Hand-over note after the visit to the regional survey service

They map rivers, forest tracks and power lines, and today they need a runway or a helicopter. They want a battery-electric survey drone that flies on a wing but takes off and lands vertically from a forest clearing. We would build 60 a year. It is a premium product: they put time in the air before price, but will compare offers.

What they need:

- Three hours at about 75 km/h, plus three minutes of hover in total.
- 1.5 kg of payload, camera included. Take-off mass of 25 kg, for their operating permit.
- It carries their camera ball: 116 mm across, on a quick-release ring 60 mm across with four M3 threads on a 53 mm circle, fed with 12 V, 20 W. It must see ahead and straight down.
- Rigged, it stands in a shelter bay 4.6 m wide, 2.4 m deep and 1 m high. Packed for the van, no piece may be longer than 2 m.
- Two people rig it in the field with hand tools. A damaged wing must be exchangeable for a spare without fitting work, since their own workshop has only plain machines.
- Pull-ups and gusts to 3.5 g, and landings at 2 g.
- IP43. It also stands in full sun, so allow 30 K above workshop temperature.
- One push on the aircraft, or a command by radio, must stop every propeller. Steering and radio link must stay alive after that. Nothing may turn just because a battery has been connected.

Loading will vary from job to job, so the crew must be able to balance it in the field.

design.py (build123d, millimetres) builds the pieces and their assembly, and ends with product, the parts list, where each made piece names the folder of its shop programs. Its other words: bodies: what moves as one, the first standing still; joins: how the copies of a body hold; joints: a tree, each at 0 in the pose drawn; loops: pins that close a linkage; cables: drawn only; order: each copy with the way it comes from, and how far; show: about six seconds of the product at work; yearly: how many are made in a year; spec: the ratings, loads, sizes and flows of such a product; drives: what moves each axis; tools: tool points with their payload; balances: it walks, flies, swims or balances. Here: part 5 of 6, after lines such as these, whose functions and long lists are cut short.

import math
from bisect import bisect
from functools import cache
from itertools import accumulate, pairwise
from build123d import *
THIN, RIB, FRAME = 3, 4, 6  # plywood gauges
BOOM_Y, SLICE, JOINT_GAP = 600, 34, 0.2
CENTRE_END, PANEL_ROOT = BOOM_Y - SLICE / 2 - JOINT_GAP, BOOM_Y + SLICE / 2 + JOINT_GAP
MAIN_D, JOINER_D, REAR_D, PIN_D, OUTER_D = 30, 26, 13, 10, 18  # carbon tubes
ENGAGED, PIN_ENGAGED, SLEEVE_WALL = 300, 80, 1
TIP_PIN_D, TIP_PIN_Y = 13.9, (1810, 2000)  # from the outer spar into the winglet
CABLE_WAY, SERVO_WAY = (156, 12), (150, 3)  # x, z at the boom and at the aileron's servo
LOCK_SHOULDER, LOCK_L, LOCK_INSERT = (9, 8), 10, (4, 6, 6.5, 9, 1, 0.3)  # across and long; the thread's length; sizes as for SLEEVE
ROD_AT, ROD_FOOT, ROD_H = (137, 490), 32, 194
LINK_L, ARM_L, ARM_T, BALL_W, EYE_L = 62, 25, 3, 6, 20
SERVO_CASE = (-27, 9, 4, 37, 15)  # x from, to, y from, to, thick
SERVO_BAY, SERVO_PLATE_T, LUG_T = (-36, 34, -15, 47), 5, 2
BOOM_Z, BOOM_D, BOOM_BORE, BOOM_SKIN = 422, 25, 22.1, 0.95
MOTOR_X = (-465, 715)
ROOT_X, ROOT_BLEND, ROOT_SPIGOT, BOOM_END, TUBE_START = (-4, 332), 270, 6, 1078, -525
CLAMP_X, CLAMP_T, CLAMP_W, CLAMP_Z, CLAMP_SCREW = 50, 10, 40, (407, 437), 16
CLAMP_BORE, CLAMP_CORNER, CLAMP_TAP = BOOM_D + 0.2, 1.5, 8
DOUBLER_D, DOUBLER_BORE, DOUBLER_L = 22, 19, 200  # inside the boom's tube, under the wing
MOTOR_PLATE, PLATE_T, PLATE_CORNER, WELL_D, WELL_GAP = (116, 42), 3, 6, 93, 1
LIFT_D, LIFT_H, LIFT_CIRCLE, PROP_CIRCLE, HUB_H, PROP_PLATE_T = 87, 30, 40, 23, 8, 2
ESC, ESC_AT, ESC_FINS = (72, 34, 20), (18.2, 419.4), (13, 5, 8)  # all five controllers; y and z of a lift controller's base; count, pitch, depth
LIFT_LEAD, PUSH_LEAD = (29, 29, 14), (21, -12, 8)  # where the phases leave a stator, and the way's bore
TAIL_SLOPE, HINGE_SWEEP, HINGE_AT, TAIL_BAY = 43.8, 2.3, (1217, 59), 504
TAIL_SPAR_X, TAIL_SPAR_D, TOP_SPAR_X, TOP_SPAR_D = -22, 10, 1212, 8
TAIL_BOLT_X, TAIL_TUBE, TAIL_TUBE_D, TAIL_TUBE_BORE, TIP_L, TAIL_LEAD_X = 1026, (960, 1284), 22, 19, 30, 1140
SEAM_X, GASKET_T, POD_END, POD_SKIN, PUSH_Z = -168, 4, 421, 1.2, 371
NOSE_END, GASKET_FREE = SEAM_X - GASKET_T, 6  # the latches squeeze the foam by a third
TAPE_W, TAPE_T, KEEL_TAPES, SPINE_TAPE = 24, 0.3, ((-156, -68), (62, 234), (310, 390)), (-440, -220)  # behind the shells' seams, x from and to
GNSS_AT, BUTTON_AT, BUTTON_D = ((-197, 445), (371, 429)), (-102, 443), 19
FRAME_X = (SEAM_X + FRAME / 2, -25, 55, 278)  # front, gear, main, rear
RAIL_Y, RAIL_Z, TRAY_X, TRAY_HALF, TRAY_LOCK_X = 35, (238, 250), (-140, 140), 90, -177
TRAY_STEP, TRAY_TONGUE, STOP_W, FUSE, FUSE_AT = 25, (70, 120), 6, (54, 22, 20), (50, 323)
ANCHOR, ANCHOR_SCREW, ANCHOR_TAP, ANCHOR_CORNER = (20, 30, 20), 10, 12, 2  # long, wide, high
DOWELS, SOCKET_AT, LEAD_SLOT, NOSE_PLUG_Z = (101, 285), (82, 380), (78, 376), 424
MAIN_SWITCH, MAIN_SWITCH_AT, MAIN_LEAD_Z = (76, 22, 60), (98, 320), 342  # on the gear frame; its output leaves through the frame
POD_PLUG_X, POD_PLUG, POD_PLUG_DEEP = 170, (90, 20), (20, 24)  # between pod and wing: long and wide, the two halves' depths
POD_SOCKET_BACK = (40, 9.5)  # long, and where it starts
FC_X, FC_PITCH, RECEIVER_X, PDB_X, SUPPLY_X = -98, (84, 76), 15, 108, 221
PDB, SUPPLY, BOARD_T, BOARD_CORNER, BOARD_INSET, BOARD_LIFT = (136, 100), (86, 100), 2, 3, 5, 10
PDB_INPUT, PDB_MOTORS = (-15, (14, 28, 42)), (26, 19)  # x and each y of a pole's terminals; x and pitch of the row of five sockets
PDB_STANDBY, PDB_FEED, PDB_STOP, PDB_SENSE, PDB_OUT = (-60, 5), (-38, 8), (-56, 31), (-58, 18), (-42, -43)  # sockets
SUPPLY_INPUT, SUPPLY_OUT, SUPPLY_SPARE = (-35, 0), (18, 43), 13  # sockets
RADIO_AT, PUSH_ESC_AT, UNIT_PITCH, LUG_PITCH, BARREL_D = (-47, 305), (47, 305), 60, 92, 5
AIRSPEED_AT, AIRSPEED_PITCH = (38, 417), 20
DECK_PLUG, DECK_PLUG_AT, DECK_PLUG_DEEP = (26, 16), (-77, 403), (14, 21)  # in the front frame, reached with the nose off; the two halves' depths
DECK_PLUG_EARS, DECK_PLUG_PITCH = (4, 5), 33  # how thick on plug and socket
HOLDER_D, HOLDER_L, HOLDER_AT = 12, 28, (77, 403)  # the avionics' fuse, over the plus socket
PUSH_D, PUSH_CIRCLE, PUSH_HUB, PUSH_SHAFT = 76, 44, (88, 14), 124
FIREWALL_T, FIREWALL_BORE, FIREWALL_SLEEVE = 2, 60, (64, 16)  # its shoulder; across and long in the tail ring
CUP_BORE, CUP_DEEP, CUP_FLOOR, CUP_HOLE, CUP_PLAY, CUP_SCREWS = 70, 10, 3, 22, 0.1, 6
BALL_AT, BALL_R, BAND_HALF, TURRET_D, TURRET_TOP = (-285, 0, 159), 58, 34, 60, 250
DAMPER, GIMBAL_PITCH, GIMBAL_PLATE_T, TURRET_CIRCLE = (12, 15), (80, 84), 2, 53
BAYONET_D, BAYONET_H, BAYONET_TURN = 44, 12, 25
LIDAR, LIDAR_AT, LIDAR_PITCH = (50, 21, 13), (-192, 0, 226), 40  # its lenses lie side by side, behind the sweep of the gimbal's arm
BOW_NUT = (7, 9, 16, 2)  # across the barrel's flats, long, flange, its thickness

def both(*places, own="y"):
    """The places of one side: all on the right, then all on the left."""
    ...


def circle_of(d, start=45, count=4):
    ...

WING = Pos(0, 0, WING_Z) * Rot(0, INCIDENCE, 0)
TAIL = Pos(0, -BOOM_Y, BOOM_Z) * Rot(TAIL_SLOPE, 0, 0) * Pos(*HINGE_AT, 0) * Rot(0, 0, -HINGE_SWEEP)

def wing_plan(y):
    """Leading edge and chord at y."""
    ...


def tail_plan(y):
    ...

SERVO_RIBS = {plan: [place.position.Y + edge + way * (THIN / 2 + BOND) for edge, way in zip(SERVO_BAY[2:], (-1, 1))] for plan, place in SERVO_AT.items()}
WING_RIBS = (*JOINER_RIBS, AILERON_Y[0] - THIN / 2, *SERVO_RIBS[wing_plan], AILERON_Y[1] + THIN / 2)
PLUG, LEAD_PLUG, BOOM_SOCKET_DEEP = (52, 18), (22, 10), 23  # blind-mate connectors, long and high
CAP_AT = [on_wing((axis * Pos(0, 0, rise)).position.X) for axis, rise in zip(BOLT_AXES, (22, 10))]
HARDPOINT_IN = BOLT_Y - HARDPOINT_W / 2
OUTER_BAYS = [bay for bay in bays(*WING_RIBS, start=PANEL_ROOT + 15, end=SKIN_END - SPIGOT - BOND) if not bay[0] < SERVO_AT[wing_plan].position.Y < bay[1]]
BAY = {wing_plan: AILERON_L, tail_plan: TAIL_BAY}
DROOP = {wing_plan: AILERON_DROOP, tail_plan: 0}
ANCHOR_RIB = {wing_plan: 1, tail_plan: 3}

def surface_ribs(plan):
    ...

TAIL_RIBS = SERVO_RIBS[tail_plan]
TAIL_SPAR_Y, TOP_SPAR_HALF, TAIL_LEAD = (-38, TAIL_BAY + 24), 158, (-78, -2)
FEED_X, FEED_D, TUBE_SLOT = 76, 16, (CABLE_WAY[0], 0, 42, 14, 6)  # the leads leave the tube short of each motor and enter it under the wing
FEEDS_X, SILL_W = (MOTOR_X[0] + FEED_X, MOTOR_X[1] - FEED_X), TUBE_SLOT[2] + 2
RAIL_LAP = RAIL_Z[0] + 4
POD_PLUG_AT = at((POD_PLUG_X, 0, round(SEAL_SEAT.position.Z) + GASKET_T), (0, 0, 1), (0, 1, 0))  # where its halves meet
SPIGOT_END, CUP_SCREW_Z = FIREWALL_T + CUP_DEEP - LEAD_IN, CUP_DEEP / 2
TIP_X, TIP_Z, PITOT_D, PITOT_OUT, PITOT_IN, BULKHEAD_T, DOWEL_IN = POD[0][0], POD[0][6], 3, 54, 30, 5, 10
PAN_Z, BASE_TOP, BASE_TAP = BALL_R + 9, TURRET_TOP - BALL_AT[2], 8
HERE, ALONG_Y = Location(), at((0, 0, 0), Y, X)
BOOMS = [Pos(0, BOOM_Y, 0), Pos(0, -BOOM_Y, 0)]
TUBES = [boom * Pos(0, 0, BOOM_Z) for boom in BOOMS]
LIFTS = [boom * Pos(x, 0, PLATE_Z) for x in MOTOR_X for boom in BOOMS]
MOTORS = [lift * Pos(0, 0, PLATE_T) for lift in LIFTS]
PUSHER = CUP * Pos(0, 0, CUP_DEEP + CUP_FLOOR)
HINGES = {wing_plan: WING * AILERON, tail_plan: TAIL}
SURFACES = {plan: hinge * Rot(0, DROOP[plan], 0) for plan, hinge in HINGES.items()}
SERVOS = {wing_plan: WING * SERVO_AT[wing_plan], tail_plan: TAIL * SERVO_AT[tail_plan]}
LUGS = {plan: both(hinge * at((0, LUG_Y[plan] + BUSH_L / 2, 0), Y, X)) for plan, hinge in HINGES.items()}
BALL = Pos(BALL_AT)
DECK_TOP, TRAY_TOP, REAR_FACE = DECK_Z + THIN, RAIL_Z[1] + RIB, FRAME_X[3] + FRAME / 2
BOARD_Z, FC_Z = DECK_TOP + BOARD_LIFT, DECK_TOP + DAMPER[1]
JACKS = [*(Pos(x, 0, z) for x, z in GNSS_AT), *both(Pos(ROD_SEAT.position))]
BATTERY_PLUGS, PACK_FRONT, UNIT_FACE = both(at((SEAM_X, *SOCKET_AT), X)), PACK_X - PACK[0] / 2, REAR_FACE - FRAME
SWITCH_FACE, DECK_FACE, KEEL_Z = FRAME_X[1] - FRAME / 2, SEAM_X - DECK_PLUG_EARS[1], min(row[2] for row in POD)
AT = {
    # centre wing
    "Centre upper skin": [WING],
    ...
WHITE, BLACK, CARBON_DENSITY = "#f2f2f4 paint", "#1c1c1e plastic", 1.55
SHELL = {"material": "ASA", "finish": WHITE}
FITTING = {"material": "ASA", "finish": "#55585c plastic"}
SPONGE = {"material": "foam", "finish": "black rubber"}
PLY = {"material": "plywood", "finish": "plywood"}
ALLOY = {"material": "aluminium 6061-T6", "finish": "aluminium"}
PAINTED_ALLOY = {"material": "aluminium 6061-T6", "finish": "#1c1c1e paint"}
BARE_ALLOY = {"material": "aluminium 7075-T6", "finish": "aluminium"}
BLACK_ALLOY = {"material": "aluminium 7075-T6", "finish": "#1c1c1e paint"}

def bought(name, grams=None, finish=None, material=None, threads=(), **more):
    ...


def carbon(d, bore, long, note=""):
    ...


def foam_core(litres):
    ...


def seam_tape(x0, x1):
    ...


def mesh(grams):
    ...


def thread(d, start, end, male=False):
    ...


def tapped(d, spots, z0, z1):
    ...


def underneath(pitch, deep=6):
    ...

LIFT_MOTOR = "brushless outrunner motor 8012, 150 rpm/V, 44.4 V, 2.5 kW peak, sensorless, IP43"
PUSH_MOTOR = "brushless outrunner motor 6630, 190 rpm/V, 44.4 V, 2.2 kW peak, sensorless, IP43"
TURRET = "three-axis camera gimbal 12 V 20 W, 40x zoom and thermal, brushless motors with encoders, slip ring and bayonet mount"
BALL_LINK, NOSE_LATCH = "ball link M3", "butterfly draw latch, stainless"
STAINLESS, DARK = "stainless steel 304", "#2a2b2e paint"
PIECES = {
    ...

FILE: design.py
    "Tail root core": foam_core(0.2),
    "Tail core": foam_core(0.3),
    "Tail top core": foam_core(0.25),
    "Tail spar": carbon(TAIL_SPAR_D, TAIL_SPAR_D - 2, TAIL_SPAR_Y[1] - TAIL_SPAR_Y[0]),
    "Top spar": carbon(TOP_SPAR_D, TOP_SPAR_D - 2, 2 * TOP_SPAR_HALF),
    "Tail tube": carbon(TAIL_TUBE_D, TAIL_TUBE_BORE, TAIL_TUBE[1] - TAIL_TUBE[0], ", ground and drilled"),
    "Tail filler": {**FITTING},
    "Boom tip": {"material": "ASA", "finish": BLACK},
    "Tail plug": bought("sealed round blind-mate plug, keyed, 4 contacts", 4, BLACK, "PA6-GF30"),
    "Tail socket": bought("sealed floating round blind-mate socket, keyed, 4 contacts", 5, BLACK, "PA6-GF30"),
    "Connector pin": bought("ISO2338 3x6", finish="stainless steel", material=STAINLESS),
    "Tail bolt": bought("ISO7380 M4x35", finish=DARK, material=STAINLESS),
    "Tail nut": bought("ISO10511 M4", finish="stainless steel", material=STAINLESS),
    "Boom tube": carbon(BOOM_D, BOOM_BORE, BOOM_END - TUBE_START, ", drilled"),
    "Boom doubler": carbon(DOUBLER_D, DOUBLER_BORE, DOUBLER_L, ", drilled"),
    "Slot guard": bought("rubber edge strip 1 mm, 100 long", 0.5, "black rubber", "rubber EPDM"),
    "Clocking pin": bought("ISO2338 3x10", finish="stainless steel", material=STAINLESS),
    "Feed grommet": bought("rubber edge grommet for a 16 mm hole, bore 14", 0.3, "black rubber", "rubber EPDM"),
    "Right boom root": {**SHELL},
    "Left boom root": {**SHELL},
    "Joiner sleeve": carbon(JOINER_D + 2 * SLEEVE_WALL, JOINER_D + 0.1, SLICE),
    "Pin sleeve": carbon(PIN_D + 2 * SLEEVE_WALL, PIN_D + 0.1, SLICE),
    "Fore boom upper shell": {**SHELL},
    "Fore boom lower shell": {**SHELL},
    "Fore hatch": {**SHELL},
    "Aft boom upper shell": {**SHELL},
    "Aft boom lower shell": {**SHELL},
    "Aft hatch": {**SHELL},
    "Boom former 1": {**PLY},
    "Boom former 2": {**PLY},
    "Boom former 3": {**PLY},
    "Boom socket": bought("floating blind-mate socket, side entry, 4 x 60 A and 12 signal contacts", 26, BLACK, "PA6-GF30"),
    "Wing socket": bought("floating blind-mate socket, 4 contacts", 3, BLACK, "PA6-GF30"),
    "Socket sill": {**PLY},
    "Boom plug gasket": {**SPONGE},
    "Wing plug gasket": {**SPONGE},
    "Lock insert": bought("flanged bonding insert M4, stainless", 1.2, "stainless steel", STAINLESS, tapped(4, [(0, 0)], 0, -LOCK_INSERT[2])),
    "Ring screw": bought("D-ring thumb screw M4x10 with 9 x 8 shoulder and nylon patch", 16, DARK, STAINLESS,
                         [thread(4, (0, 0, -LOCK_SHOULDER[1]), (0, 0, -LOCK_SHOULDER[1] - LOCK_L), True)]),
    "Tube clamp": {**ALLOY, "threads": [thread(3, (x, z - BOOM_Z, 0), (x, z - BOOM_Z + way * CLAMP_TAP, 0)) for x in (-CLAMP_SCREW, CLAMP_SCREW)
                                        for z, way in zip(CLAMP_Z, (1, -1))]},
    "Motor plate": {**BLACK_ALLOY},
    "Plate screw, thread lock": bought("ISO7380 M3x8", finish=DARK, material=STAINLESS),
    "Hatch screw, nylon patch": bought("ISO10642 M3x10", finish="stainless steel", material=STAINLESS),
    "Lead bush": bought("flanged nylon bush for a 9.5 mm hole, bore 8", 0.2, BLACK, "PA6"),
    "Lift controller": bought("brushless motor controller (ESC) 12S 80 A with heat sink, potted, IP43", 85, "#27508c paint", "aluminium 6061-T6", underneath(UNIT_PITCH, 8)),
    "Controller bracket": {"material": "aluminium 5052-H32", "finish": "aluminium"},
    "Controller screw, thread lock": bought("ISO7380 M3x8", finish="stainless steel", material=STAINLESS),
    "Lift motor stator": bought(LIFT_MOTOR, 235, "#3a2a20 paint", "aluminium 6061-T6", tapped(4, circle_of(LIFT_CIRCLE), 0, 8)),
    "Lift motor bearing": bought(LIFT_MOTOR, 10, "steel", "stainless steel 420"),
    "Lift motor rotor": bought(LIFT_MOTOR, 90, DARK, "stainless steel 420"),
    "Lift motor bell": bought(LIFT_MOTOR, 55, "#8c8e92 paint", "aluminium 6061-T6", tapped(3, circle_of(PROP_CIRCLE), LIFT_H, LIFT_H - 5)),
    "Motor screw, thread lock": bought("ISO4762 M4x10", finish="stainless steel", material=STAINLESS),
    "Clockwise propeller": bought("carbon propeller 26 x 8.5 inch, clockwise", 68, DARK, "carbon fibre"),
    "Anticlockwise propeller": bought("carbon propeller 26 x 8.5 inch, anticlockwise", 68, DARK, "carbon fibre"),
    "Hub plate": {**BLACK_ALLOY},
    "Hub screw, thread lock": bought("ISO4762 M3x14", finish=DARK, material=STAINLESS),
    "Firewall": {**PAINTED_ALLOY, "threads": [thread(3, *((*circle_of(d, 0, CUP_SCREWS)[k], FIREWALL_T + CUP_SCREW_Z) for d in (CUP_BORE - CUP_PLAY, FIREWALL_BORE)))
                                               for k in range(CUP_SCREWS)]},
    "Motor cup": {**PAINTED_ALLOY},
    "Cup screw, nylon patch": bought("ISO10642 M3x8", finish="stainless steel", material=STAINLESS),
    "Frame washer": bought("ISO7089 M4", finish="stainless steel", material=STAINLESS),
    "Frame screw, thread lock": bought("ISO4762 M4x16", finish="stainless steel", material=STAINLESS),
    "Pusher motor stator": bought(PUSH_MOTOR, 360, "#4a4b4f paint", "aluminium 6061-T6", tapped(4, circle_of(PUSH_CIRCLE, 0), 0, 8)),
    "Pusher motor bearing": bought(PUSH_MOTOR, 10, "steel", "stainless steel 420"),
    "Pusher motor rotor": bought(PUSH_MOTOR, 160, "#4a4b4f paint", "stainless steel 420"),
    "Pusher motor bell": bought(PUSH_MOTOR, 120, BLACK, "aluminium 6061-T6", [thread(8, (0, 0, sum(PUSH_HUB)), (0, 0, PUSH_SHAFT), True)]),
    "Pusher propeller": bought("carbon pusher propeller 22 x 12 inch", 70, DARK, "carbon fibre"),
    "Pusher washer": bought("ISO7089 M8", finish=DARK, material=STAINLESS),
    "Pusher nut": bought("ISO7040 M8", finish=DARK, material=STAINLESS),
    "Pusher controller": bought("brushless motor controller (ESC) 12S 80 A with heat sink", 85, "#27508c paint", "aluminium 6061-T6"),
    "Right pod shell": {**SHELL},
    "Left pod shell": {**SHELL},
    "Fore keel tape": seam_tape(*KEEL_TAPES[0]),
    "Middle keel tape": seam_tape(*KEEL_TAPES[1]),
    "Aft keel tape": seam_tape(*KEEL_TAPES[2]),
    "Right vent": {**SHELL},
    "Left vent": {**SHELL},
    "Vent mesh": mesh(0.8),
    "Right outlet mesh": mesh(1.9),
    "Left outlet mesh": mesh(1.9),
    "Drain mesh": mesh(0.3),
    "Right grip": {**SHELL},
    "Left grip": {**SHELL},
    "Right latch pocket": {**SHELL},
    "Left latch pocket": {**SHELL},
    "Front frame": {**PLY},
    "Gear frame": {**PLY},
    "Main frame": {**PLY},
    "Rear frame": {**PLY},
    "Frame insert": bought("flanged bonding insert M3, brass", 0.9, "brass", "brass C360", tapped(3, [(0, 0)], 0, -FRAME - 0.5)),
    "Coaming": {**FITTING},
    "Wing seal": {**SPONGE},
    "Pod plug": bought("touch-proof blind-mate plug, side entry, 8 x 60 A, 24 signal contacts and 2 coax", 46, BLACK, "PA6-GF30"),
    "Tail ring": {**FITTING},
    "Rail": {**PLY},
    "Wing anchor": {**ALLOY, "threads": [*tapped(6, [(0, 0)], 0, -ANCHOR[2]),
                                         *(thread(4, (ANCHOR[0] / 2, y, -ANCHOR[2] / 2), (ANCHOR[0] / 2 - ANCHOR_TAP, y, -ANCHOR[2] / 2))
                                           for y in (-ANCHOR_SCREW, ANCHOR_SCREW))]},
    "Rear antenna seat": {**SHELL},
    "Switch seat": {**SHELL},
    "Arming switch": bought("sealed latching push switch 19 mm, two changeover poles, arm and stop", 16, "#f2f2f4 plastic", "PC", [thread(BUTTON_D, (0, 0, 0), (0, 0, -22), True)]),
    "Switch nut": bought("panel nut M19 x 1, serrated", 3, "stainless steel", STAINLESS, tapped(BUTTON_D, [(0, 0)], -1.5, 1.5)),
    "Nose gasket": {**SPONGE},
    "Nose latch": bought(NOSE_LATCH, 34, "stainless steel", STAINLESS),
    "Latch keeper": bought("keeper for butterfly draw latch, stainless", 7, DARK, STAINLESS),
    "Latch insert": bought("INSERT M3x4"),
    "Latch screw, nylon patch": bought("ISO7380 M3x6", finish=DARK, material=STAINLESS),
    "Battery tray": {**PLY},
    "Battery stop": {**PLY},
    "Battery pack": bought("lithium polymer battery pack 6S 22.2 V 57 Ah, with protection and thermistor", 4525, "#3c4a66 plastic", "PVC"),
    "Pack fuse": bought("bolt-down MIDI fuse 58 V 200 A in a covered holder", 30, BLACK, "PA6-GF30"),
    "Battery strap": bought("hook-and-loop webbing strap 25 mm", 14, "#b02a20 plastic", "fabric"),
    "Tray block": {**FITTING},
    "Tray insert": bought("INSERT M5x6"),
    "Tray screw": bought("knurled thumb screw DIN 464 M5x12 with nylon patch", 15, "stainless steel", STAINLESS, [thread(5, (0, 0, 0), (0, 0, -12), True)]),
    "Battery socket": bought("anti-spark battery socket, 2 poles, 200 A, 300 A peak", 34, "#d8a820 plastic", "PA6-GF30"),
    "Battery plug": bought("anti-spark battery plug, 2 poles, 200 A, 300 A peak", 30, "#d8a820 plastic", "PA6-GF30"),
    "Main switch": bought("solid-state main switch 60 V 300 A, with precharge, enable loop and Hall current sensor", 130, "#27508c paint", "aluminium 6061-T6"),
    "Avionics fuse": bought("panel fuse holder with ceramic fuse 5 x 20, 10 A, 125 V DC", 8, BLACK, "PA6-GF30"),
    "Deck": {**PLY},
    "Deck block": {**FITTING},
    "Deck insert": bought("INSERT M3x4"),
    "Deck lock": bought("knurled thumb screw DIN 464 M3x8 with nylon patch", 4, "stainless steel", STAINLESS, [thread(3, (0, 0, 0), (0, 0, -8), True)]),
    "Distribution board": {"material": "FR4", "finish": "green"},
    "Supply board": {"material": "FR4", "finish": "green"},
    "Standoff": bought("hexagon standoff M3 x 10, aluminium", 0.5, "aluminium", "aluminium 6061-T6", tapped(3, [(0, 0)], 0, BOARD_LIFT)),
    "Damper": bought("rubber vibration damper 12 x 15, M3 both ends", 4, "black rubber", "rubber EPDM",
                     [*tapped(3, [(0, 0)], 0, 6), *tapped(3, [(0, 0)], DAMPER[1], DAMPER[1] - 6)]),
    "Board screw, thread lock": bought("ISO7380 M3x6", finish="stainless steel", material=STAINLESS),
    "Deck screw, thread lock": bought("ISO7380 M3x8", finish="stainless steel", material=STAINLESS),
    "Avionics tray": {**PLY},
    "Flight controller": bought("flight controller 480 MHz with IMU and barometer, 5 V 3 W", 95, "#d06a1c paint", "aluminium 6061-T6", underneath(UNIT_PITCH)),
    "Satellite receiver": bought("dual-antenna GNSS receiver with IMU, CAN, 5 V 2 W", 60, DARK, "aluminium 6061-T6", underneath(UNIT_PITCH)),
    "Datalink computer": bought("companion computer with datalink radio, 12 V 18 W", 210, "aluminium", "aluminium 6061-T6"),
    "Unit screw, nylon patch": bought("ISO7380 M3x10", finish="stainless steel", material=STAINLESS),
    "Nose socket": bought("floating blind-mate socket, 16 contacts and coax", 6, BLACK, "PA6-GF30"),
    "Deck socket": bought("keyed screw-lock socket, 36 contacts of 3 A and 2 coax", 12, BLACK, "PA6-GF30", underneath(DECK_PLUG_PITCH, DECK_PLUG_EARS[1])),
    "Deck plug": bought("keyed screw-lock plug, 36 contacts of 3 A and 2 coax", 10, BLACK, "PA6-GF30"),
    "Deck plug screw, nylon patch": bought("ISO4762 M3x8", finish="stainless steel", material=STAINLESS),
    "Right nose shell": {**SHELL},
    "Left nose shell": {**SHELL},
    "Nose tape": seam_tape(*SPINE_TAPE),
    "Nose tip": {**SHELL},
    "Intake": {**SHELL},
    "Intake mesh": mesh(0.5),
    "Right rain baffle": {**FITTING},
    "Left rain baffle": {**FITTING},
    "Nose floor": {**FITTING},
    "Turret collar": {**SPONGE},
    "Nose ring": {**SHELL},
    "Front antenna seat": {**SHELL},
    "Nose plug": bought("blind-mate plug, 16 contacts and coax", 6, BLACK, "PA6-GF30"),
    "Dowel": bought("ISO2338 6x20", finish="stainless steel", material=STAINLESS),
    "Pitot probe": bought("pitot-static probe 3 mm", 4, "stainless steel", STAINLESS),
    "Airspeed sensor": bought("differential pressure airspeed sensor, 5 V 0.1 W", 6, BLACK, "aluminium 6061-T6", underneath(AIRSPEED_PITCH)),
    "Lidar": bought("downward lidar altimeter 100 m, 5 V 1 W", 20, BLACK, "aluminium 6061-T6", underneath(LIDAR_PITCH)),
    "Lidar screw": bought("ISO4762 M3x8", finish="stainless steel", material=STAINLESS),
    "Gimbal plate": {**BARE_ALLOY},
    "Gimbal screw, nylon patch": bought("ISO4762 M3x8", finish="stainless steel", material=STAINLESS),
    "Gimbal ring": bought(TURRET, 45, BLACK, "aluminium 6061-T6", tapped(3, circle_of(TURRET_CIRCLE), BASE_TOP, BASE_TOP - BASE_TAP)),
    "Gimbal base": bought(TURRET, 200, BLACK, "aluminium 6061-T6"),
    "Gimbal yoke": bought(TURRET, 210, "#38393c paint", "aluminium 6061-T6"),
    "Gimbal ball": bought(TURRET, 140, "#38393c paint", "aluminium 6061-T6"),
    "Gimbal window": bought(TURRET, 10, "#1a0c08 plastic", "glass"),
    "Gimbal camera": bought(TURRET, 260, BLACK, "aluminium 6061-T6"),
    "Front gear saddle": {**SHELL},
    "Rear gear saddle": {**SHELL},
    "Gear bow": {**BLACK_ALLOY},
    "Bow bolt": bought("ISO7380 M5x16", finish="stainless steel", material=STAINLESS),
    "Bow nut": bought("self-locking flanged sleeve nut M5 x 9, hexagon barrel, stainless", 4, "stainless steel", STAINLESS, tapped(5, [(0, 0)], 0, -BOW_NUT[1])),
    "Skid": {**BLACK_ALLOY},
    "Skid bolt": bought("ISO4762 M4x16", finish=DARK, material=STAINLESS),
    "Skid nut": bought("ISO10511 M4", finish=DARK, material=STAINLESS),
}
for name, piece in PIECES.items():
    if "bought" not in piece:
        piece.setdefault("folder", name.lower().replace(" ", "_"))

SIDES = ("Right", "Left")
LIFT_NAMES = ("front right rotor", "front left rotor", "rear right rotor", "rear left rotor")
LIFT_HANDS = (1, -1, -1, 1)  # two of each hand; this way round, the booms' twist under a yaw command adds to the propellers' torque
LIFT_PROPS = ("Anticlockwise propeller-1", "Clockwise propeller-1", "Clockwise propeller-2", "Anticlockwise propeller-2")
STATIONS = [(kind, plan, s) for kind, plan in (("Aileron", wing_plan), ("Ruddervator", tail_plan)) for s in (0, 1)]
SERVO_FRAMES = [place for servo in SERVOS.values() for place in both(servo)]
SURFACE_NAMES = [f"{SIDES[s]} {kind}".lower() for kind, _, s in STATIONS]
THROW = {wing_plan: 20, tail_plan: 25}


def some(name, k=0, of=1):
    """The k-th of several equal shares of a piece's copies: one side of two, one station of four."""
    count = len(AT[name]) // of
    return [f"{name}-{k * count + i + 1}" for i in range(count)]


def one(name, k=0):
    return f"{name}-{k + 1}"


def spot(place, *point):
    return [round(v, 3) for v in (place * Pos(point or (0, 0, 0))).position]


def way(place, *direction):
    return [round(v, 6) for v in (Plane(place).from_local_coords(direction) - place.position).normalized()]


def outward(frame, s, x, y, z):
    """A direction given on the side where the frame lies, for side s."""
    v = way(frame, x, y, z)
    return v if (frame.position.Y < 0) == bool(s) else [v[0], -v[1], v[2]]


def put(copies, toward=None, travel=40, **more):
    step = {"put": [copies] if isinstance(copies, str) else list(copies), **more}
    return {**step, "from": list(toward), "travel": travel} if toward is not None else step


def group(name, *steps):
    return {"group": name, "steps": list(steps)}


def glue(piece, *others):
    return [[piece, other, "glue"] for other in others]


# ---------------------------------------------------------------- what moves

bodies, joints, loops, drives = {"airframe": []}, [], [], []


def hinge(name, on, copies, place, axis, limits=None):
    bodies[name] = copies
    joints.append({"name": name, "type": "hinge", "on": on, "moves": name, "at": spot(place), "axis": way(place, *axis),
                   **({"range": limits} if limits else {})})


def drive(joint, fixed, moving, rated, peak, speed):
    drives.append({"joint": joint, "by": [fixed, moving], "rated": rated, "peak": peak, "speed": speed})


for k, name in enumerate(LIFT_NAMES):
    hinge(name, "airframe", [one("Lift motor rotor", k), one("Lift motor bell", k), LIFT_PROPS[k], one("Hub plate", k), *some("Hub screw, thread lock", k, 4)],
          MOTORS[k], (0, 0, LIFT_HANDS[k]))
    drive(name, one("Lift motor stator", k), one("Lift motor rotor", k), 2.6, 4.4, 5200 * 6)  # 0.064 N m/A at 41 and 69 A in the phases
hinge("pusher", "airframe", [one(f"Pusher {n}") for n in ("motor rotor", "motor bell", "propeller", "washer", "nut")], PUSHER, (0, 0, -1))
drive("pusher", "Pusher motor stator-1", "Pusher motor rotor-1", 1.8, 3, 6500 * 6)  # 0.050 N m/A at 36 and 60 A
for k, (name, (kind, plan, s), servo) in enumerate(zip(SURFACE_NAMES, STATIONS, SERVO_FRAMES)):
    ends = [[one(n, 2 * k + end) for n in ("Link ball", "Link screw", "Link nut")] for end in (0, 1)]
    surface = [one(f"{kind} {n}", s) for n in ("skin A", "skin B", *(f"rib {i + 1}" for i in range(len(surface_ribs(plan)))), "hinge rod", "horn")]
    hinge(name, "airframe", surface + some("Hinge collar", k, 4) + ends[1], servo * Pos(LINK_L, 0, 0), (0, 1, 0), [-THROW[plan] - DROOP[plan], THROW[plan] - DROOP[plan]])
    hinge(f"{name} servo", "airframe", [one("Servo output", k), *ends[0]], servo, (0, 1, 0))
    hinge(f"{name} pushrod", f"{name} servo", [one("Pushrod", k), *some("Link eye", k, 4), *some("Jam nut", k, 4)],
          Pos(AT["Link ball"][2 * k].position) * Rot(servo.orientation), (0, 1, 0))
    loops.append({"between": [f"{name} pushrod", name], "type": "ball", "at": spot(AT["Link ball"][2 * k + 1])})
    drive(name, one("Servo case", k), one("Servo output", k), 1, 2, 400)  # arm and horn are equally long
hinge("pan", "airframe", ["Gimbal yoke-1"], BALL, (0, 0, 1))
hinge("tilt", "pan", ["Gimbal ball-1", "Gimbal window-1"], BALL, (0, 1, 0), [-110, 30])
hinge("roll", "tilt", ["Gimbal camera-1"], BALL, (-1, 0, 0), [-40, 40])
drive("pan", "Gimbal base-1", "Gimbal yoke-1", 0.1, 0.2, 100)
drive("tilt", "Gimbal yoke-1", "Gimbal ball-1", 0.06, 0.12, 100)
drive("roll", "Gimbal ball-1", "Gimbal camera-1", 0.03, 0.06, 60)


# ---------------------------------------------------------------- joins and order of assembly

UP, DOWNWARD, AFT, FORE = (0, 0, 1), (0, 0, -1), (1, 0, 0), (-1, 0, 0)
OUT, WING_UP = ((0, 1, 0), (0, -1, 0)), way(WING, 0, 0, 1)
joins, order = [], []  # "press" on an insert: it is set with heat, and its knurl melts in


def surface_group(k):
    """An aileron or ruddervator: its ribs on the rod, the middle hinge between two collars that locate it endwise, two skins and the horn."""
    (kind, plan, s), part = STATIONS[k], lambda n: one(f"{STATIONS[k][0]} {n}", STATIONS[k][2])
    ribs, skins, bush = [part(f"rib {i + 1}") for i in range(len(surface_ribs(plan)))], [part("skin A"), part("skin B")], some("Hinge bush", k, 4)[2]
    under, collars = min(skins, key=lambda n: Vector(way(AT[n[:-2]][s], 0, 0, 1 if "skin A" in n else -1)).Z), some("Hinge collar", k, 4)
    joins.extend([*glue(part("hinge rod"), ribs[ANCHOR_RIB[plan]], *collars), *glue(skins[0], *ribs, skins[1]), *glue(skins[1], *ribs), *glue(part("horn"), under),
                  *glue(part("hinge lug"), bush, one("Aileron web" if plan is wing_plan else "Tail web", s))])
    threaded = (*ribs[:2], collars[0], part("hinge lug"), bush, collars[1], *ribs[:1:-1])
    order.append(group(SURFACE_NAMES[k], put(part("hinge rod")), *(put(n, outward(HINGES[plan], s, 0, 1, 0), BAY[plan] + 10) for n in threaded),
                       *(put(n, outward(SURFACES[plan], s, 0, 0, -1 if n == under else 1), 20) for n in skins),
                       put(part("horn"), outward(HINGES[plan], s, 0, 0, -1), 10)))
    to, (eyes, balls) = lambda *v: outward(HINGES[plan], s, *v), (some(n, k, 4) for n in ("Link eye", "Link ball"))
    order.append(group(f"{SURFACE_NAMES[k]} link", put(one("Pushrod", k)),
                       *(put(copies, to(2 * end - 1, 0, 0), 15) for end in (0, 1) for copies in (one("Jam nut", 2 * k + end), [eyes[end], balls[end]]))))


def servo_steps(k):
    kind, plan, s = STATIONS[k]
    to = lambda *v: outward(HINGES[plan], s, *v)
    return [put([one("Servo case", k), one("Servo output", k)], to(0, 0, -1)), put(some("Servo screw", k, 4), to(0, 0, -1), 25),
            put(one(f"{SIDES[s]} {kind.lower()} servo cover"), to(0, 0, -1)), put(some("Cover screw", k, 4), to(0, 0, -1), 25),
            put(f"@{SURFACE_NAMES[k]} link", to(0, -1, 0), 20), put(some("Link screw", k, 4), to(0, -1, 0), 20), put(some("Link nut", k, 4), to(0, 1, 0), 7)]


# centre wing; in wings, tail and booms the leads are laid in before the skins close. The skins are bonded on under a vacuum bag,
# lying in the cores' offcuts
steps, ends, skins = [put("Main spar-1"), put("Middle core-1", OUT[0], CENTRE_END + HARDPOINT_IN + 5)], [], ["Centre lower skin-1", "Centre upper skin-1"]
tubes = ["Main spar-1", "Rear spar-1", "Torsion box-1"]
for s, out in enumerate(OUT):
    (inner, outer), end, cores = some("Torque rib", s, 2), one("Centre end rib", s), [one("Centre core", s), one(f"{SIDES[s]} antenna core")]
    ribs = [one("Hardpoint rib", s), inner, one("Centre rib", s), outer]
    order.append(group(f"{SIDES[s]} end rib".lower(), put(end), put(some("Lock tongue", 2 * s, 4), OUT[1 - s])))
    steps += [*(put(n, out, CENTRE_END) for n in (*ribs[:2], cores[0], ribs[2], cores[1], ribs[3])), put(some("Bolt sleeve", s, 2), UP, 60)]
    ends += [put(f"@{SIDES[s]} end rib".lower(), out, 20), put(one("Boom plug", s), out, 25)]
    joins += [*(j for n in (*tubes, *skins) for j in glue(n, *ribs, end, *cores)), *glue(end, *some("Lock tongue", 2 * s, 4), one("Boom plug", s)),
              *glue(ribs[0], inner, *some("Bolt sleeve", s, 2)), *glue(one("Antenna foot", s), skins[1], one("SMA jack", 2 + s)),
              *([ribs[0], n, "snap"] for n in some("Hole plug", s, 2))]
joins += [*glue(*skins), *glue("Wing doubler-1", *some("Hardpoint rib"), "Pod socket-1"), *glue("Middle core-1", *skins, *tubes)]

order.append(group("centre wing", *steps, put("Torsion box-1", OUT[0], 2 * CENTRE_END), *ends, put("Rear spar-1", OUT[0], 2 * CENTRE_END + 10),
                   put("Wing doubler-1", DOWNWARD, 10), put("Pod socket-1", DOWNWARD, 30), put(skins[0], DOWNWARD), put(skins[1], WING_UP),
                   put(some("Antenna foot"), UP, 15), put(some("SMA jack", 1, 2), UP, 20)))

# outer wings; joiner and rear pin are bonded in a jig that has the centre wing's bores, so that panels interchange
for s, (side, out) in enumerate(zip(SIDES, OUT)):
    surface_group(s)
    ribs = [one("Root rib", s), *(one(f"Wing rib {i + 1}", s) for i in range(len(WING_RIBS)))]
    cores = [one(f"{side} wing core {i + 1}") for i in range(len(OUTER_BAYS))]
    skins, inward = [one(f"{side} lower skin"), one(f"{side} upper skin")], OUT[1 - s]
    bushes, along = some("Hinge bush", s, 4), outward(HINGES[wing_plan], s, 0, 1, 0)
    threaded = sorted([*zip(WING_RIBS[:-1], ribs[1:]), *zip((y0 for y0, _ in OUTER_BAYS[:-1]), cores)])
    order.append(group(f"{side} wing".lower(), put(one("Outer spar", s)), put(ribs[0], inward, 10), put(some("Lock tongue", 2 * s + 1, 4), out),
                       *(put(n, out, WING_RIBS[-1] + 10 - y) for y, n in threaded),
                       put(one("Servo plate", s), WING_UP), put(one("Aileron web", s), WING_UP), put(bushes[0], along, 8),
                       put(f"@{SURFACE_NAMES[s]}", along, 8), put(bushes[1], along, 8), put(ribs[-1], along, 10), put(one("Tip pin", s), out, 70),
                       put(cores[-1], out, TIP_PIN_Y[1] + 5 - WING_RIBS[-1]), put(one(f"{side} winglet"), out),
                       put(one("Wing plug", s), inward, 20), put([one("Wing joiner", s), one("Rear pin", s)], inward, ENGAGED + 10), put(skins[0], [-v for v in WING_UP], 50),
                       put(skins[1], WING_UP), *servo_steps(s)))
    joins += [*(j for n in skins for j in glue(n, *ribs, *cores)), *glue(*skins), *glue(one(f"{side} winglet"), *skins),
              *glue(one("Outer spar", s), *ribs, *cores[:-1]), *glue(one("Aileron web", s), *skins, *cores[3:5]),
              *glue(one("Wing joiner", s), *ribs[:3], *cores[:2]), *glue(one("Rear pin", s), *ribs[:2], cores[0]),
              *glue(ribs[0], *some("Lock tongue", 2 * s + 1, 4), one("Wing plug", s)),
              *glue(one("Tip pin", s), one("Outer spar", s), cores[-1], one(f"{side} winglet")), *glue(one("Servo plate", s), *ribs[4:6]),
              *glue(bushes[0], ribs[3]), *glue(bushes[1], ribs[-1])]

# tail; its tubes are bonded into the feet while they are bolted in a jig's two booms
top_skins = some("Tail top skin")
for s, side in enumerate(SIDES):
    surface_group(2 + s)
    ribs, skins = [one(f"Tail rib {i + 1}", s) for i in range(len(TAIL_RIBS))], [one(f"{side} tail inner skin"), one(f"{side} tail outer skin")]
    foot, corner, tube = one(f"{side} tail foot"), one(f"{side} tail corner"), one("Tail tube", s)
    bushes, along, cores = some("Hinge bush", 2 + s, 4), outward(TAIL, s, 0, 1, 0), [one("Tail root core", s), one("Tail core", s)]
    order.append(group(f"{side} tail".lower(), put(foot), put(tube, FORE, TAIL_TUBE[1] - BOOM_END + 5), put(one("Boom tip", s), AFT, 15),
                       put(one("Tail filler", s), FORE, 80), put(one("Tail plug", s), FORE, 15), put(one("Connector pin", 2 * s + 1), OUT[0], 10),
                       put(one("Tail spar", s), along, 60), *(put(n, along, TAIL_SPAR_Y[1]) for n in (cores[0], *ribs, cores[1])),
                       put([one("Servo plate", 2 + s), one("Tail web", s)], outward(TAIL, s, 0, 0, 1)),
                       put(bushes[0], along, 8), put(f"@{SURFACE_NAMES[2 + s]}", along, 8), put(bushes[1], along, 8), put(corner, along),
                       *(put(n, outward(TAIL, s, 0, 0, z), 20) for n, z in zip(skins, (-1, 1))), *servo_steps(2 + s)))
    joins += [*(j for n in (one("Tail spar", s), *skins) for j in glue(n, *ribs, *cores, foot, corner)), *glue(*skins), *glue(one("Tail web", s), *skins, *ribs, *cores),
              *glue(tube, foot, one("Boom tip", s), one("Tail filler", s), one("Tail plug", s), one("Connector pin", 2 * s + 1)),
              *glue(one("Servo plate", 2 + s), *ribs), *glue(bushes[0], foot), *glue(bushes[1], corner), *glue(corner, "Top spar-1", *top_skins)]
joins += [*glue(*top_skins), *glue("Tail top core-1", *top_skins, "Top spar-1")]
order.append(group("tail", put("@left tail"), put("Top spar-1", OUT[0], 30), put("Tail top core-1", OUT[0], 2 * TOP_SPAR_HALF), put("@right tail", OUT[0], 30),
                   put(top_skins[0], UP, 20), put(top_skins[1], DOWNWARD, 20)))

# lift drives and booms
for k, name in enumerate(LIFT_NAMES):
    motor = [one("Lift motor stator", k), *some("Lift motor bearing", k, 4), one("Lift motor rotor", k), one("Lift motor bell", k)]
    order += [group(f"{name} drive", put(one("Motor plate", k)), put(motor, UP, 10), put(some("Motor screw, thread lock", k, 5), DOWNWARD, 14)),
              group(f"{name} controller", put(one("Controller bracket", k)), put(one("Lift controller", k), OUT[0], 10),
                    put(some("Controller screw, thread lock", 2 * k, 8), OUT[1], 12))]
for s, (side, out) in enumerate(zip(SIDES, OUT)):
    tube, root, formers = one("Boom tube", s), one(f"{side} boom root"), [one(f"Boom former {i}", s) for i in (1, 2, 3)]
    front, rear, grommets = some("Tube clamp", s, 4), some("Tube clamp", 2 + s, 4), some("Feed grommet")[s::2]
    shells = [[one(f"{end} boom {half} shell", s) for half in ("upper", "lower")] for end in ("Fore", "Aft")]
    sleeves, pins = [one("Joiner sleeve", s), one("Pin sleeve", s)], some("Clocking pin", s, 2)
    gaskets = [one(f"{n} plug gasket", s) for n in ("Boom", "Wing")]
    steps = [put(tube), put(one("Boom doubler", s), FORE, TUBE_SLOT[0] + DOUBLER_L - TUBE_START), put(root, FORE, ROOT_X[1] + 20 - TUBE_START), put(pins[0], WING_UP),
             put(one("Slot guard", s), path=[[0, 0, 15], [40 * v for v in OUT[1 - s]]]), put(sleeves, out),
             *(put(n, FORE, 200) for n in (formers[0], *front[::-1])), *(put(n, AFT, 500) for n in (formers[1], *rear, formers[2])), put(pins[1:], OUT[0], 15),
             put(grommets, OUT[0], 15), put(one("Tail socket", s), AFT, 140), put(one("Connector pin", 2 * s), OUT[0], 10),
             put(one("Boom socket", s), OUT[1 - s], 30), put(one("Socket sill", s), OUT[1 - s], 15), put(one("Wing socket", s), out, 15),
             put(gaskets[0], OUT[1 - s], 10), put(gaskets[1], out, 10), put(some("Lock insert", s, 2), WING_UP, 25),
             *(put(n, toward, 50) for pair in shells for n, toward in zip(pair, (UP, DOWNWARD)))]
    for k, end in ((s, "Fore"), (2 + s, "Aft")):
        steps += [put(f"@{LIFT_NAMES[k]} drive", UP), put(some("Plate screw, thread lock", k, 4), UP, 14),
                  put(f"@{LIFT_NAMES[k]} controller", DOWNWARD), put(some("Controller screw, thread lock", 2 * k + 1, 8), DOWNWARD, 12),
                  put(one(f"{end} hatch", s), DOWNWARD, 15), put(some("Hatch screw, nylon patch", k, 4), DOWNWARD, 14)]
    order.append(group(f"{side} boom".lower(), *steps))
    joins += [*glue(tube, root, *formers, *front, *rear, *shells[1], *pins, one("Boom doubler", s), one("Slot guard", s)),
              *glue(one("Connector pin", 2 * s), tube, one("Tail socket", s)),  # the pin alone holds the socket, so that no glue gets into the tail's bore
              *glue(root, one("Boom socket", s), one("Socket sill", s), one("Wing socket", s), *gaskets, shells[0][0], shells[1][0], *sleeves, *some("Lock insert", s, 2)),
              *(j for n in shells[0] for j in glue(n, formers[0])), *(j for n in shells[1] for j in glue(n, *formers[1:])), *glue(*shells[0]),
              *glue(*shells[1]), *([tube, n, "snap"] for n in grommets)]

# pod
frames, shells = [one(f"{n} frame") for n in ("Front", "Gear", "Main", "Rear")], [one(f"{side} pod shell") for side in SIDES]
saddles, deck_screws, board_screws = ["Front gear saddle-1", "Rear gear saddle-1"], some("Deck screw, thread lock"), some("Board screw, thread lock")
nose_shells = [one(f"{side} nose shell") for side in SIDES]
nose_fittings = [one(n) for n in ("Nose ring", "Front antenna seat", "Nose tip", "Nose floor", "Intake")]
pod_fittings = [one(n) for n in ("Rear antenna seat", "Switch seat", "Coaming")]
keel_tapes, frame_inserts, drain_meshes = [one(f"{n} keel tape") for n in ("Fore", "Middle", "Aft")], some("Frame insert"), some("Drain mesh")
frame_screws = [[some(n, k, 2) for n in ("Frame washer", "Frame screw, thread lock")] for k in range(2)]
gimbal_screws, unit_screws, LIFT_OFF = some("Gimbal screw, nylon patch"), some("Unit screw, nylon patch"), RAIL_Z[0] - RAIL_LAP - 0.5
for s, side in enumerate(SIDES):
    inlays = [one(f"{side} {n}") for n in ("vent", "grip", "latch pocket", "outlet mesh")]
    order += [group(f"{side} shell".lower(), put(shells[s]), put(inlays[:3], OUT[1 - s], 20), put(one("Vent mesh", s), OUT[1 - s], 20), put(inlays[3], UP, 20),
                    put(some("Latch insert", s, 4), OUT[s], 15)),
              group(f"{side} nose shell".lower(), put(nose_shells[s]), put(one(f"{side} rain baffle"), OUT[1 - s], 20)),
              group(f"saddle {s + 1}", put(saddles[s]), put(some("Bow nut", s, 2), UP, 10))]
    joins += [*glue(shells[s], *frames, *saddles, *inlays, *pod_fittings, "Tail ring-1", *keel_tapes, *drain_meshes[:-1]),
              *glue(inlays[0], one("Vent mesh", s)), *glue("Intake-1", one("Intake mesh", s)), *glue(one("Rail", s), *frames, *saddles, "Tray block-1"),
              *([one(f"{side} latch pocket"), n, "press"] for n in some("Latch insert", s, 4)),
              *(["Nose ring-1", n, "press"] for n in some("Latch insert", 2 + s, 4)),
              *glue(nose_shells[s], *nose_fittings, "Nose tape-1", one(f"{side} rain baffle")), *glue(saddles[s], *some("Bow nut", s, 2)),
              *glue(one("Battery pack", s), one("Pack fuse", s)), *glue(one("Battery strap", s), "Battery tray-1"),
              [one("Battery plug", s), one("Battery socket", s), "press"]]  # its sprung contacts hold it
joins += [*glue(*shells), *glue(frames[3], *frame_inserts[:4]), *glue(frames[1], *frame_inserts[4:]), *glue("Coaming-1", "Wing seal-1", "Pod plug-1"),
          ["Deck block-1", "Deck insert-1", "press"], *glue("Tail ring-1", "Firewall-1"), *glue("Motor cup-1", "Lead bush-1"),
          *glue(frames[0], *some("Battery socket"), "Nose socket-1", "Deck socket-1", "Avionics fuse-1", "Nose gasket-1", "Tray block-1", "Deck block-1"),
          *glue("Rear antenna seat-1", "SMA jack-2"),
          *glue("Battery tray-1", *some("Battery stop")), *(["Tray block-1", n, "press"] for n in some("Tray insert")), *glue(*nose_shells),
          *glue("Nose ring-1", *some("Dowel"), "Nose plug-1"), *glue("Nose floor-1", "Turret collar-1", drain_meshes[-1]),
          *glue("Nose tip-1", "Pitot probe-1"), *glue("Front antenna seat-1", "SMA jack-1")]
order += [
    group("tail ring", put("Tail ring-1"), put("Firewall-1", AFT, 20)),
    group("pusher", put("Motor cup-1"), put("Lead bush-1", FORE, 15),
          put(["Pusher motor stator-1", *some("Pusher motor bearing"), "Pusher motor rotor-1", "Pusher motor bell-1"], AFT, 10),
          put(some("Motor screw, thread lock", 4, 5), FORE, 25)),
    # the frames are fitted out on the bench; in service their screws are reached through the opening under the wing, with the deck drawn forward
    group("rear frame", put(frames[3]), put(some("Wing anchor", 1, 2), FORE, 10), *(put(copies, AFT, 20) for copies in frame_screws[1]),
          put(frame_inserts[:4], AFT, 10), put(["Pusher controller-1", "Datalink computer-1"], FORE, 10), put(unit_screws[:4], FORE, 15)),
    group("gear frame", put(frames[1]), put(frame_inserts[4:], AFT, 10), put("Main switch-1", FORE, 10), put(unit_screws[6:], FORE, 15)),
    group("main frame", put(frames[2]), put(some("Wing anchor", 0, 2), FORE, 10), *(put(copies, AFT, 20) for copies in frame_screws[0])),
    group("flight controller", put("Avionics tray-1"), put("Flight controller-1", UP, 10), put(deck_screws[-2:], DOWNWARD, 12),
          put(some("Damper", 0, 2), DOWNWARD, 10), put(deck_screws[-6:-2], UP, 12)),
    group("deck", put("Deck-1"), put(some("Standoff"), UP, 10), put(deck_screws[:8], DOWNWARD, 12), put(["Distribution board-1", "Supply board-1"], UP, 10),
          put(board_screws[:8], UP, 10),
          put("@flight controller", UP, 10), put("Satellite receiver-1", UP, 10), put(deck_screws[8:14], DOWNWARD, 12)),
    group("pod", put(some("Rail")), *(put(n, path=[[0, 0, LIFT_OFF], [x, 0, 0]])
                                      for n, x in (("@main frame", -240), ("@gear frame", -160), (frames[0], -15), ("@rear frame", 40))),
          put("Tray block-1", path=[[0, 0, 10], [-40, 0, 0]]), put("Deck block-1", AFT, 10), put([*some("Tray insert"), "Deck insert-1"], UP, 10),
          put("@saddle 1", DOWNWARD, 20), put("@saddle 2", DOWNWARD, 20),
          put([*some("Battery socket"), "Nose socket-1", "Deck socket-1", "Avionics fuse-1"], FORE, 35),
          put("@right shell", OUT[0], 130), put([*pod_fittings, *drain_meshes[:-1]], OUT[1], 140), put("@tail ring", OUT[1], 140),
          put("@left shell", OUT[1], 130), put(keel_tapes, in_place="poured"),
          put("@pusher", AFT, 15), *(put(n, way(place, 0, 0, 1), 12) for n, place in zip(some("Cup screw, nylon patch"), AT["Cup screw, nylon patch"])),
          put(["SMA jack-2", "Wing seal-1", "Pod plug-1"], UP, 30), put("Nose gasket-1", FORE, 10),
          put("Arming switch-1", UP, 30), put("Switch nut-1", path=[[0, 0, -30], [-90, 0, 0]]), put("@deck", FORE, 460),
          put("Deck lock-1", path=[[0, 0, 10], [-40, 0, 0]]), put("Deck plug-1", FORE, 15), put(some("Deck plug screw, nylon patch"), FORE, 25),
          put(some("Gear bow"), DOWNWARD, 20), put(some("Bow bolt"), DOWNWARD, 20),
          *(step for s, out in enumerate(OUT) for step in (put(one("Skid", s), out, 10), put(some("Skid bolt", s, 2), out, 20),
                                                           put(some("Skid nut", s, 2), OUT[1 - s], 10)))),
    group("battery", put("Battery tray-1"), put(some("Battery stop"), UP, 10), *(put(n, UP, 20) for n in some("Battery pack")),
          put(some("Pack fuse"), FORE, 10), put(some("Battery strap"), in_place="threaded")),
    group("gimbal mount", put("Gimbal plate-1"), put(some("Damper", 1, 2), DOWNWARD, 10), put(board_screws[8:], UP, 10),
          put("Gimbal ring-1", DOWNWARD, 10), put(gimbal_screws[4:], UP, 14)),
    group("nose floor", put("Nose floor-1"), put(["Turret collar-1", drain_meshes[-1]], UP, 20)),
    group("intake", put("Intake-1"), *(put(one("Intake mesh", s), path=[[0, -4 * out[1], 0], [15, 0, 0]]) for s, out in enumerate(OUT))),
    group("nose", put("@right nose shell"), *(put(copies, OUT[1], 130) for copies in (nose_fittings[:3], "@nose floor", "@intake", "@left nose shell")),
          put("Nose tape-1", in_place="poured"),
          put("Lidar-1", path=[[0, 0, 20], [60, 0, 0]]), put(some("Lidar screw"), DOWNWARD, 15),
          put("Airspeed sensor-1", path=[[-2, 0, 0], [0, 0, -30], [40, 0, 0]]), put(unit_screws[4:6], AFT, 14),
          put(some("Latch insert", 2, 4), OUT[0], 15), put(some("Latch insert", 3, 4), OUT[1], 15), put("@gimbal mount", path=[[0, 0, 10], [180, 0, 0]]),
          put(gimbal_screws[:4], DOWNWARD, 25),
          put([one(f"Gimbal {n}") for n in ("base", "yoke", "ball", "window", "camera")], DOWNWARD, turn={"at": list(BALL_AT), "axis": list(UP), "angle": -BAYONET_TURN}),
          put("Pitot probe-1", FORE), put([*some("Dowel"), "Nose plug-1"], AFT, 20),
          put("SMA jack-1", UP, 20),
          *(step for s, out in enumerate(OUT) for step in (put(one("Latch keeper", s), out, 15), put(some("Latch screw, nylon patch", 2 + s, 4), out, 15)))),
    # in the field; plugs, sockets and lock tongues are bonded in with their mates in place, so that they line up.
    # Each boom is slid onto its outer wing's joiner first, and never hangs on its plug.
    *(group(f"{side} panel".lower(), put(f"@{side} wing".lower()), put(f"@{side} boom".lower(), OUT[1 - s], ENGAGED + SLICE + 10)) for s, side in enumerate(SIDES)),
    put("@pod"), put("@centre wing", UP), put(some("Wing bolt, nylon patch"), UP, 70),
    *(put(some("Hole plug")[i::2], way(WING * cap, 0, 0, 1), 10) for i, cap in enumerate(CAP_AT)),
    *(put(f"@{side} panel".lower(), out, ENGAGED + 10) for side, out in zip(SIDES, OUT)),
    put(some("Ring screw"), WING_UP, 25), put("@tail", AFT, BOOM_END - TAIL_TUBE[0] + 10), put(some("Tail bolt"), UP), put(some("Tail nut"), DOWNWARD, 12),
    put(LIFT_PROPS, UP, 15), put(some("Hub plate"), UP, 10), put(some("Hub screw, thread lock"), UP, 20),
    put("Pusher propeller-1", AFT), put("Pusher washer-1", AFT, 30), put("Pusher nut-1", AFT, 30),
    # the battery comes last and wakes the avionics; the drives stay dead until the button on the closed aircraft is pressed
    put("@battery", FORE, 370), put("Tray screw-1", path=[[0, 0, 14], [-60, 0, 0]]), put(some("Battery plug"), FORE, 20), put("@nose", FORE, 60),
    *(step for s, out in enumerate(OUT) for step in (put(one("Nose latch", s), out, 15), put(some("Latch screw, nylon patch", s, 4), out, 15))),
    put([*some("Datalink antenna"), *some("Satellite antenna")], UP, 15)]


# ---------------------------------------------------------------- harness

def cable(d, colour, *points):
    """Each point is a place and the cable's direction there."""
    return {"d": d, "finish": f"{colour} rubber", "through": [["airframe", [round(v, 2) for v in p], [round(v, 4) for v in Vector(w).normalized()]]
                                                              for p, w in points]}


def placed(frame, *points, flip=False):
    """Points given in a frame; flip: on the other side of the aircraft."""
    k = -1 if flip else 1
    return [((p[0], k * p[1], p[2]), (w[0], k * w[1], w[2])) for p, w in ((spot(frame, *p), way(frame, *w)) for p, w in points)]


RIGHT, LEFT, SOCKET_TOP, SMALL_TOP = *OUT, BOARD_Z + BOARD_T + 16, BOARD_Z + BOARD_T + 7
WAY_X, WAY_Z, FC_END, FC_FRONT, FC_MID, PLUG_BACK = *CABLE_WAY, FC_X + 42, FC_X - 42, FC_Z + THIN + 10, BOOM_Y - SLICE / 2 - 16
FUSE_FRONT, PUSH_ESC_TOP, AIRSPEED_FRONT, cables = PACK_FRONT - FUSE[2], PUSH_ESC_AT[1] + ESC[0] / 2, NOSE_END - BULKHEAD_T - 10, []
POD_FRONT, POD_BACK, POD_MID = POD_PLUG_X - POD_PLUG[1] / 2, POD_PLUG_X + POD_PLUG[1] / 2, POD_PLUG_AT.position.Z - POD_PLUG_DEEP[0] / 2
MOTORS_X, BOOM_WELL, SWITCH_FRONT, SWITCH_TOP = PDB_X + PDB_MOTORS[0], WAY_Z - PLUG[1] / 2, SWITCH_FACE - MAIN_SWITCH[2], MAIN_SWITCH_AT[1] + MAIN_SWITCH[0] / 2
NOSE_BACK, NOSE_FRONT, RECEIVER_TOP, SOCKET_BACK, HOLDER_BACK, RADIO_FRONT = SEAM_X + 12, SEAM_X - 14, DECK_TOP + 16, SEAM_X + 22, SEAM_X + HOLDER_L, UNIT_FACE - 24
TO_SERVO = (SERVO_WAY[0] - WAY_X, SERVO_RIBS[wing_plan][0] - BOOM_Y, SERVO_WAY[1] - WAY_Z)


def slots(out, up, side=-1, toward=AFT):
    """Through the lead slots of gear frame and main frame, beside the deck; out and up from a slot's middle."""
    return [((x, side * (LEAD_SLOT[0] + out), LEAD_SLOT[1] + up), toward) for x in FRAME_X[1:3][::toward[0]]]


def deck_socket(out, up, toward=AFT):
    """A pod lead's end on the back of the deck's socket."""
    return (DECK_FACE + DECK_PLUG_DEEP[1], DECK_PLUG_AT[0] - out, DECK_PLUG_AT[1] + up), toward


def to_deck_plug(y, out, up):
    """A deck lead's way out through the front frame's window at y, and back to the plug."""
    end, z = DECK_PLUG_AT[0] - out, DECK_PLUG_AT[1] + up
    front = DECK_FACE - DECK_PLUG_DEEP[0]
    return ((SEAM_X, y, z), FORE), ((front, y, z), FORE), ((front - (y - end) / 2, (y + end) / 2, z), LEFT), ((front, end, z), AFT)


# the plus lead passes the main switch; the minus lead runs straight to the board; the avionics' feed branches off ahead of the switch
TO_BOARD = ((PDB_X + PDB_INPUT[0], PDB_INPUT[1][-1] + 6, SMALL_TOP + 4), (0.3, -1, 0.2))
cables += [cable(7, "red", ((SOCKET_BACK, SOCKET_AT[0] + 8, SOCKET_AT[1]), AFT), ((SWITCH_FRONT, MAIN_SWITCH_AT[0] - 2, MAIN_LEAD_Z), AFT)),
           cable(7, "red", ((SWITCH_FACE, MAIN_SWITCH_AT[0], MAIN_LEAD_Z), AFT), ((FRAME_X[1] + 6, MAIN_SWITCH_AT[0], MAIN_LEAD_Z), AFT), slots(-8.5, 0, 1)[1], TO_BOARD),
           cable(7, "black", *placed(HERE, ((SOCKET_BACK, SOCKET_AT[0] + 8, SOCKET_AT[1]), AFT), ((-75, 70, 374), AFT), *slots(-8.5, 0, 1), TO_BOARD, flip=True)),
           cable(3, "red", ((SOCKET_BACK, SOCKET_AT[0] + 14, SOCKET_AT[1] + 6), AFT), ((-130, 88, 394), (0, -1, 1)), ((HOLDER_BACK, HOLDER_AT[0] + 2, HOLDER_AT[1] - 1), FORE)),
           cable(3, "red", ((HOLDER_BACK, HOLDER_AT[0] - 2, HOLDER_AT[1] + 2), AFT), ((-118, 50, 417), LEFT), ((-118, -45, 417), LEFT), deck_socket(0, 5, FORE))]
for s in (0, 1):
    side, y = dict(flip=bool(s)), (1, -1)[s]
    in_box = lambda x0, z0, x, to: placed(WING, ((x0, POD_SOCKET_BACK[0] / 2, z0), RIGHT), ((x, 180, WAY_Z), RIGHT), ((x, to, WAY_Z), RIGHT), **side)
    # pack to fuse and plug, the board to the wing's plug, and on through the torsion box to each boom
    cables += [cable(7, "red", *placed(HERE, ((PACK_FRONT, FUSE_AT[0], 268), FORE), ((FUSE_FRONT - 22, FUSE_AT[0], 288), UP),
                                       ((FUSE_FRONT, FUSE_AT[0], FUSE_AT[1] - 15), AFT), **side)),
               cable(9, "red", *placed(HERE, ((FUSE_FRONT, FUSE_AT[0], FUSE_AT[1] + 15), FORE), ((-228, 52, 326), FORE), ((-259, 67, 353), (0, 0.55, 1)),
                                       ((-228, *SOCKET_AT), AFT), ((SEAM_X - 18, *SOCKET_AT), AFT), **side)),
               *(cable(7, "red", ((MOTORS_X, y * k * PDB_MOTORS[1], SOCKET_TOP), UP), ((POD_FRONT, y * v, POD_MID), AFT)) for k, v in ((1, 17), (2, 31))),
               *(cable(7, "red", *in_box(POD_PLUG_X + u, 6.5, WAY_X + v, PLUG_BACK)) for u, v in ((-5, -6), (4, 8)))]
    # flight controller's loom, this side's servo supply, and the radio's coax
    cables += [cable(5, "grey", deck_socket(6 * s - 7, -5), *slots(5.5 * s - 1.5, 4), ((110, -70 - 6 * s, 396 + 3 * s), (1, 0.4, 0.55)),
                     ((POD_FRONT, -41, POD_MID - 7 + 5.2 * s), AFT)),
               cable(4, "red", ((SUPPLY_X - SUPPLY_OUT[0], y * SUPPLY_OUT[1], SMALL_TOP), UP), ((POD_BACK, y * 32, POD_MID - 2), FORE)),
               cable(5, "grey", *in_box(POD_PLUG_X + 4, 13.5, WAY_X + 18, PLUG_BACK)),
               cable(2.5, "black", ((UNIT_FACE - 12, RADIO_AT[0] - 16 - 5 * s, RADIO_AT[1] + 42), UP), ((255, -63 - 4 * s, 385), UP),
                     ((215, -30, 414 + 3 * s), (-1, 0.6, 0)), ((POD_BACK, -10 - 6 * s, POD_MID), FORE)),
               cable(2.5, "black", *in_box(POD_PLUG_X - 5, 13.5, ROD_AT[0], ROD_AT[1] - 14), (spot(JACKS[2 + s], 0, 0, -13), UP))]
    # in the boom: from the socket's underside power and throttle to both controllers and a lead to the tail; from its back to the wing
    from_socket = lambda x, v, to: placed(WING, ((WAY_X + x, y * BOOM_Y + v, BOOM_WELL), (0.7 * to, 0, -1)))
    for x, feed, to in zip(MOTOR_X, FEEDS_X, (-1, 1)):
        for d, colour, start, (v, w), rise in ((7, "red", (3.6 * to, 1.5), (2, -2), -1.5), (2.5, "orange", (4.5 * to, -3.8), (-3.7, 2.5), 4)):
            cables.append(cable(d, colour, *from_socket(*start, to),
                                *placed(TUBES[s], ((WAY_X + 36 * to, v, w), (to, 0, 0)), ((feed - 45 * to, v - 4, w), (to, 0, 0)), ((feed, 11.8, rise), (0.75 * to, 1, 0)),
                                        ((x - (CLAMP_X + 2) * to, ESC_AT[0] + 6.5, rise), (to, 0, 0)), ((x - ESC[0] / 2 * to, ESC_AT[0] + 6.5, rise), (to, 0, 0)))))
    cables += [cable(4, "orange", *from_socket(0, -3.6, 1), *placed(TUBES[s], ((WAY_X + 32, -4.5, -4.5), AFT), ((FEEDS_X[1] - 45, -5, -7), AFT),
                                                                    ((MOTOR_X[1], -4, -6), AFT), ((TAIL_TUBE[0] - 14, 0, 0), AFT))),
               cable(4, "orange", *placed(WING, ((WAY_X, BOOM_Y - SLICE / 2 + BOOM_SOCKET_DEEP, WAY_Z), RIGHT), ((WAY_X, BOOM_Y + SLICE / 2 - 8, WAY_Z), RIGHT), **side)),
               cable(4, "orange", *placed(WING, ((WAY_X, BOOM_Y + SLICE / 2 + 12, WAY_Z), TO_SERVO), ((SERVO_WAY[0], SERVO_RIBS[wing_plan][0], SERVO_WAY[1]), TO_SERVO), **side),
                     *placed(SERVOS[wing_plan], ((-18, SERVO_BAY[2] + 6, -3), RIGHT), ((-18, SERVO_CASE[2], -3), RIGHT), **side)),
               cable(4, "orange", *placed(BOOMS[1] * Pos(0, 0, BOOM_Z) * Rot(TAIL_SLOPE, 0, 0), ((TAIL_TUBE[0] + 12, 0, 0), AFT), ((TAIL_BOLT_X, -4, 4), AFT),
                                          ((TAIL_LEAD_X - 18, -3, 0), AFT), ((TAIL_LEAD_X, 14, 0), RIGHT), flip=not s),
                     *placed(TAIL, ((TAIL_LEAD[0], 20, 0), RIGHT), ((TAIL_LEAD[0], TAIL_RIBS[0], TAIL_LEAD[1]), RIGHT), flip=not s),
                     *placed(SERVOS[tail_plan], ((-17, SERVO_CASE[2], -3), RIGHT), flip=not s))]
for k, (u, v) in enumerate(circle_of(4.2, 0, 3)):  # three phases to each motor; the pusher's hang in a bight, so that it comes out as far as its plugs
    for lift in LIFTS:
        to, y = math.copysign(1, lift.position.X), ESC_AT[0] + 4.4 + 3.6 * k
        cables.append(cable(3.5, "black", *placed(lift, ((ESC[0] / 2 * to, y, -23), (to, 0, 0)), ((49 * to, y, -10.7), UP), ((37 * to, y + 2.6, 1.3), (-to, 0.2, 0)),
                                                  ((LIFT_LEAD[0] * to, y + 3.4, PLATE_T + 0.5), (-to, 0, 0.6)))))
    cables.append(cable(3.5, "black", ((UNIT_FACE - 12 + u, PUSH_ESC_AT[0] - ESC[1] / 2, PUSH_ESC_AT[1] + v), LEFT),
                        ((REAR_FACE - 3, 8 + u, PUSH_ESC_AT[1] + v), AFT), ((325, 8 + u, 262 + v), AFT), ((358 - v, 14 + u, 310), UP),
                        *placed(PUSHER, *(((PUSH_LEAD[0] + u, PUSH_LEAD[1] + v, z), UP) for z in (-36, 8)))))
cables += [
    cable(7, "blue", ((SOCKET_BACK, SOCKET_AT[0] - 8, SOCKET_AT[1]), AFT), ((-122, 66, 365), (0.5, -0.8, -0.25)), ((-116, 0, 363.5), LEFT),
          ((-122, -66, 365), (-0.5, -0.8, 0.25)), ((SOCKET_BACK, 8 - SOCKET_AT[0], SOCKET_AT[1]), FORE)),
    # leads of the pod that come off the boards under the wing's opening: the pusher's pair, and 12 V for radio and nose
    cable(7, "red", ((MOTORS_X, 0, SOCKET_TOP), UP), ((MOTORS_X - 6, 24, 421), RIGHT), ((MOTORS_X, 62, 404), (0.5, 1, -0.6)), ((215, 76, 388), (1, 0, -0.3)),
          ((UNIT_FACE - 12, PUSH_ESC_AT[0] + 10, PUSH_ESC_TOP), DOWNWARD)),
    cable(4, "red", ((SUPPLY_X + SUPPLY_OUT[0], -SUPPLY_OUT[1], SMALL_TOP), UP), ((240, -57, 403), LEFT), ((242, -72, 385), DOWNWARD),
          ((UNIT_FACE - 20, RADIO_AT[0] - 24, RADIO_AT[1] + 42), DOWNWARD)),
    cable(3, "red", ((SUPPLY_X + SUPPLY_OUT[0] - SUPPLY_SPARE, -SUPPLY_OUT[1], SMALL_TOP), UP), ((208, -58, 403), (-1, -0.5, 0)), ((130, -66, 378), FORE),
          *slots(-2.5, -4.5, toward=FORE), ((-62, -74, 366), (-1, 0.5, 0)), ((-84, -60, 392), (-0.3, 0.1, 1)), ((-104, -38, 426), (-0.7, 1, 0.2)), ((NOSE_BACK, -1, NOSE_PLUG_Z + 3), FORE)),
    # leads that stay on the deck
    cable(4, "red", ((PDB_X + PDB_FEED[0], PDB_FEED[1], SMALL_TOP + 4), UP), ((PDB_X - 15, PDB_FEED[1], 407), AFT), ((165, PDB_FEED[1], 406), AFT),
          ((SUPPLY_X + SUPPLY_INPUT[0], 0, SMALL_TOP + 4), DOWNWARD)),
    cable(2.5, "grey", ((PDB_X + PDB_SENSE[0], PDB_SENSE[1], SMALL_TOP), UP), ((FRAME_X[1] + 50, 10, FC_MID), FORE), ((FC_END, 0, FC_MID + 2), FORE)),
    cable(4, "red", ((PDB_X + PDB_OUT[0], PDB_OUT[1], SMALL_TOP), UP), ((FRAME_X[2] - 5, -40, 403), FORE), ((0, -22, 394), FORE), ((FC_END, -21, FC_MID), FORE)),
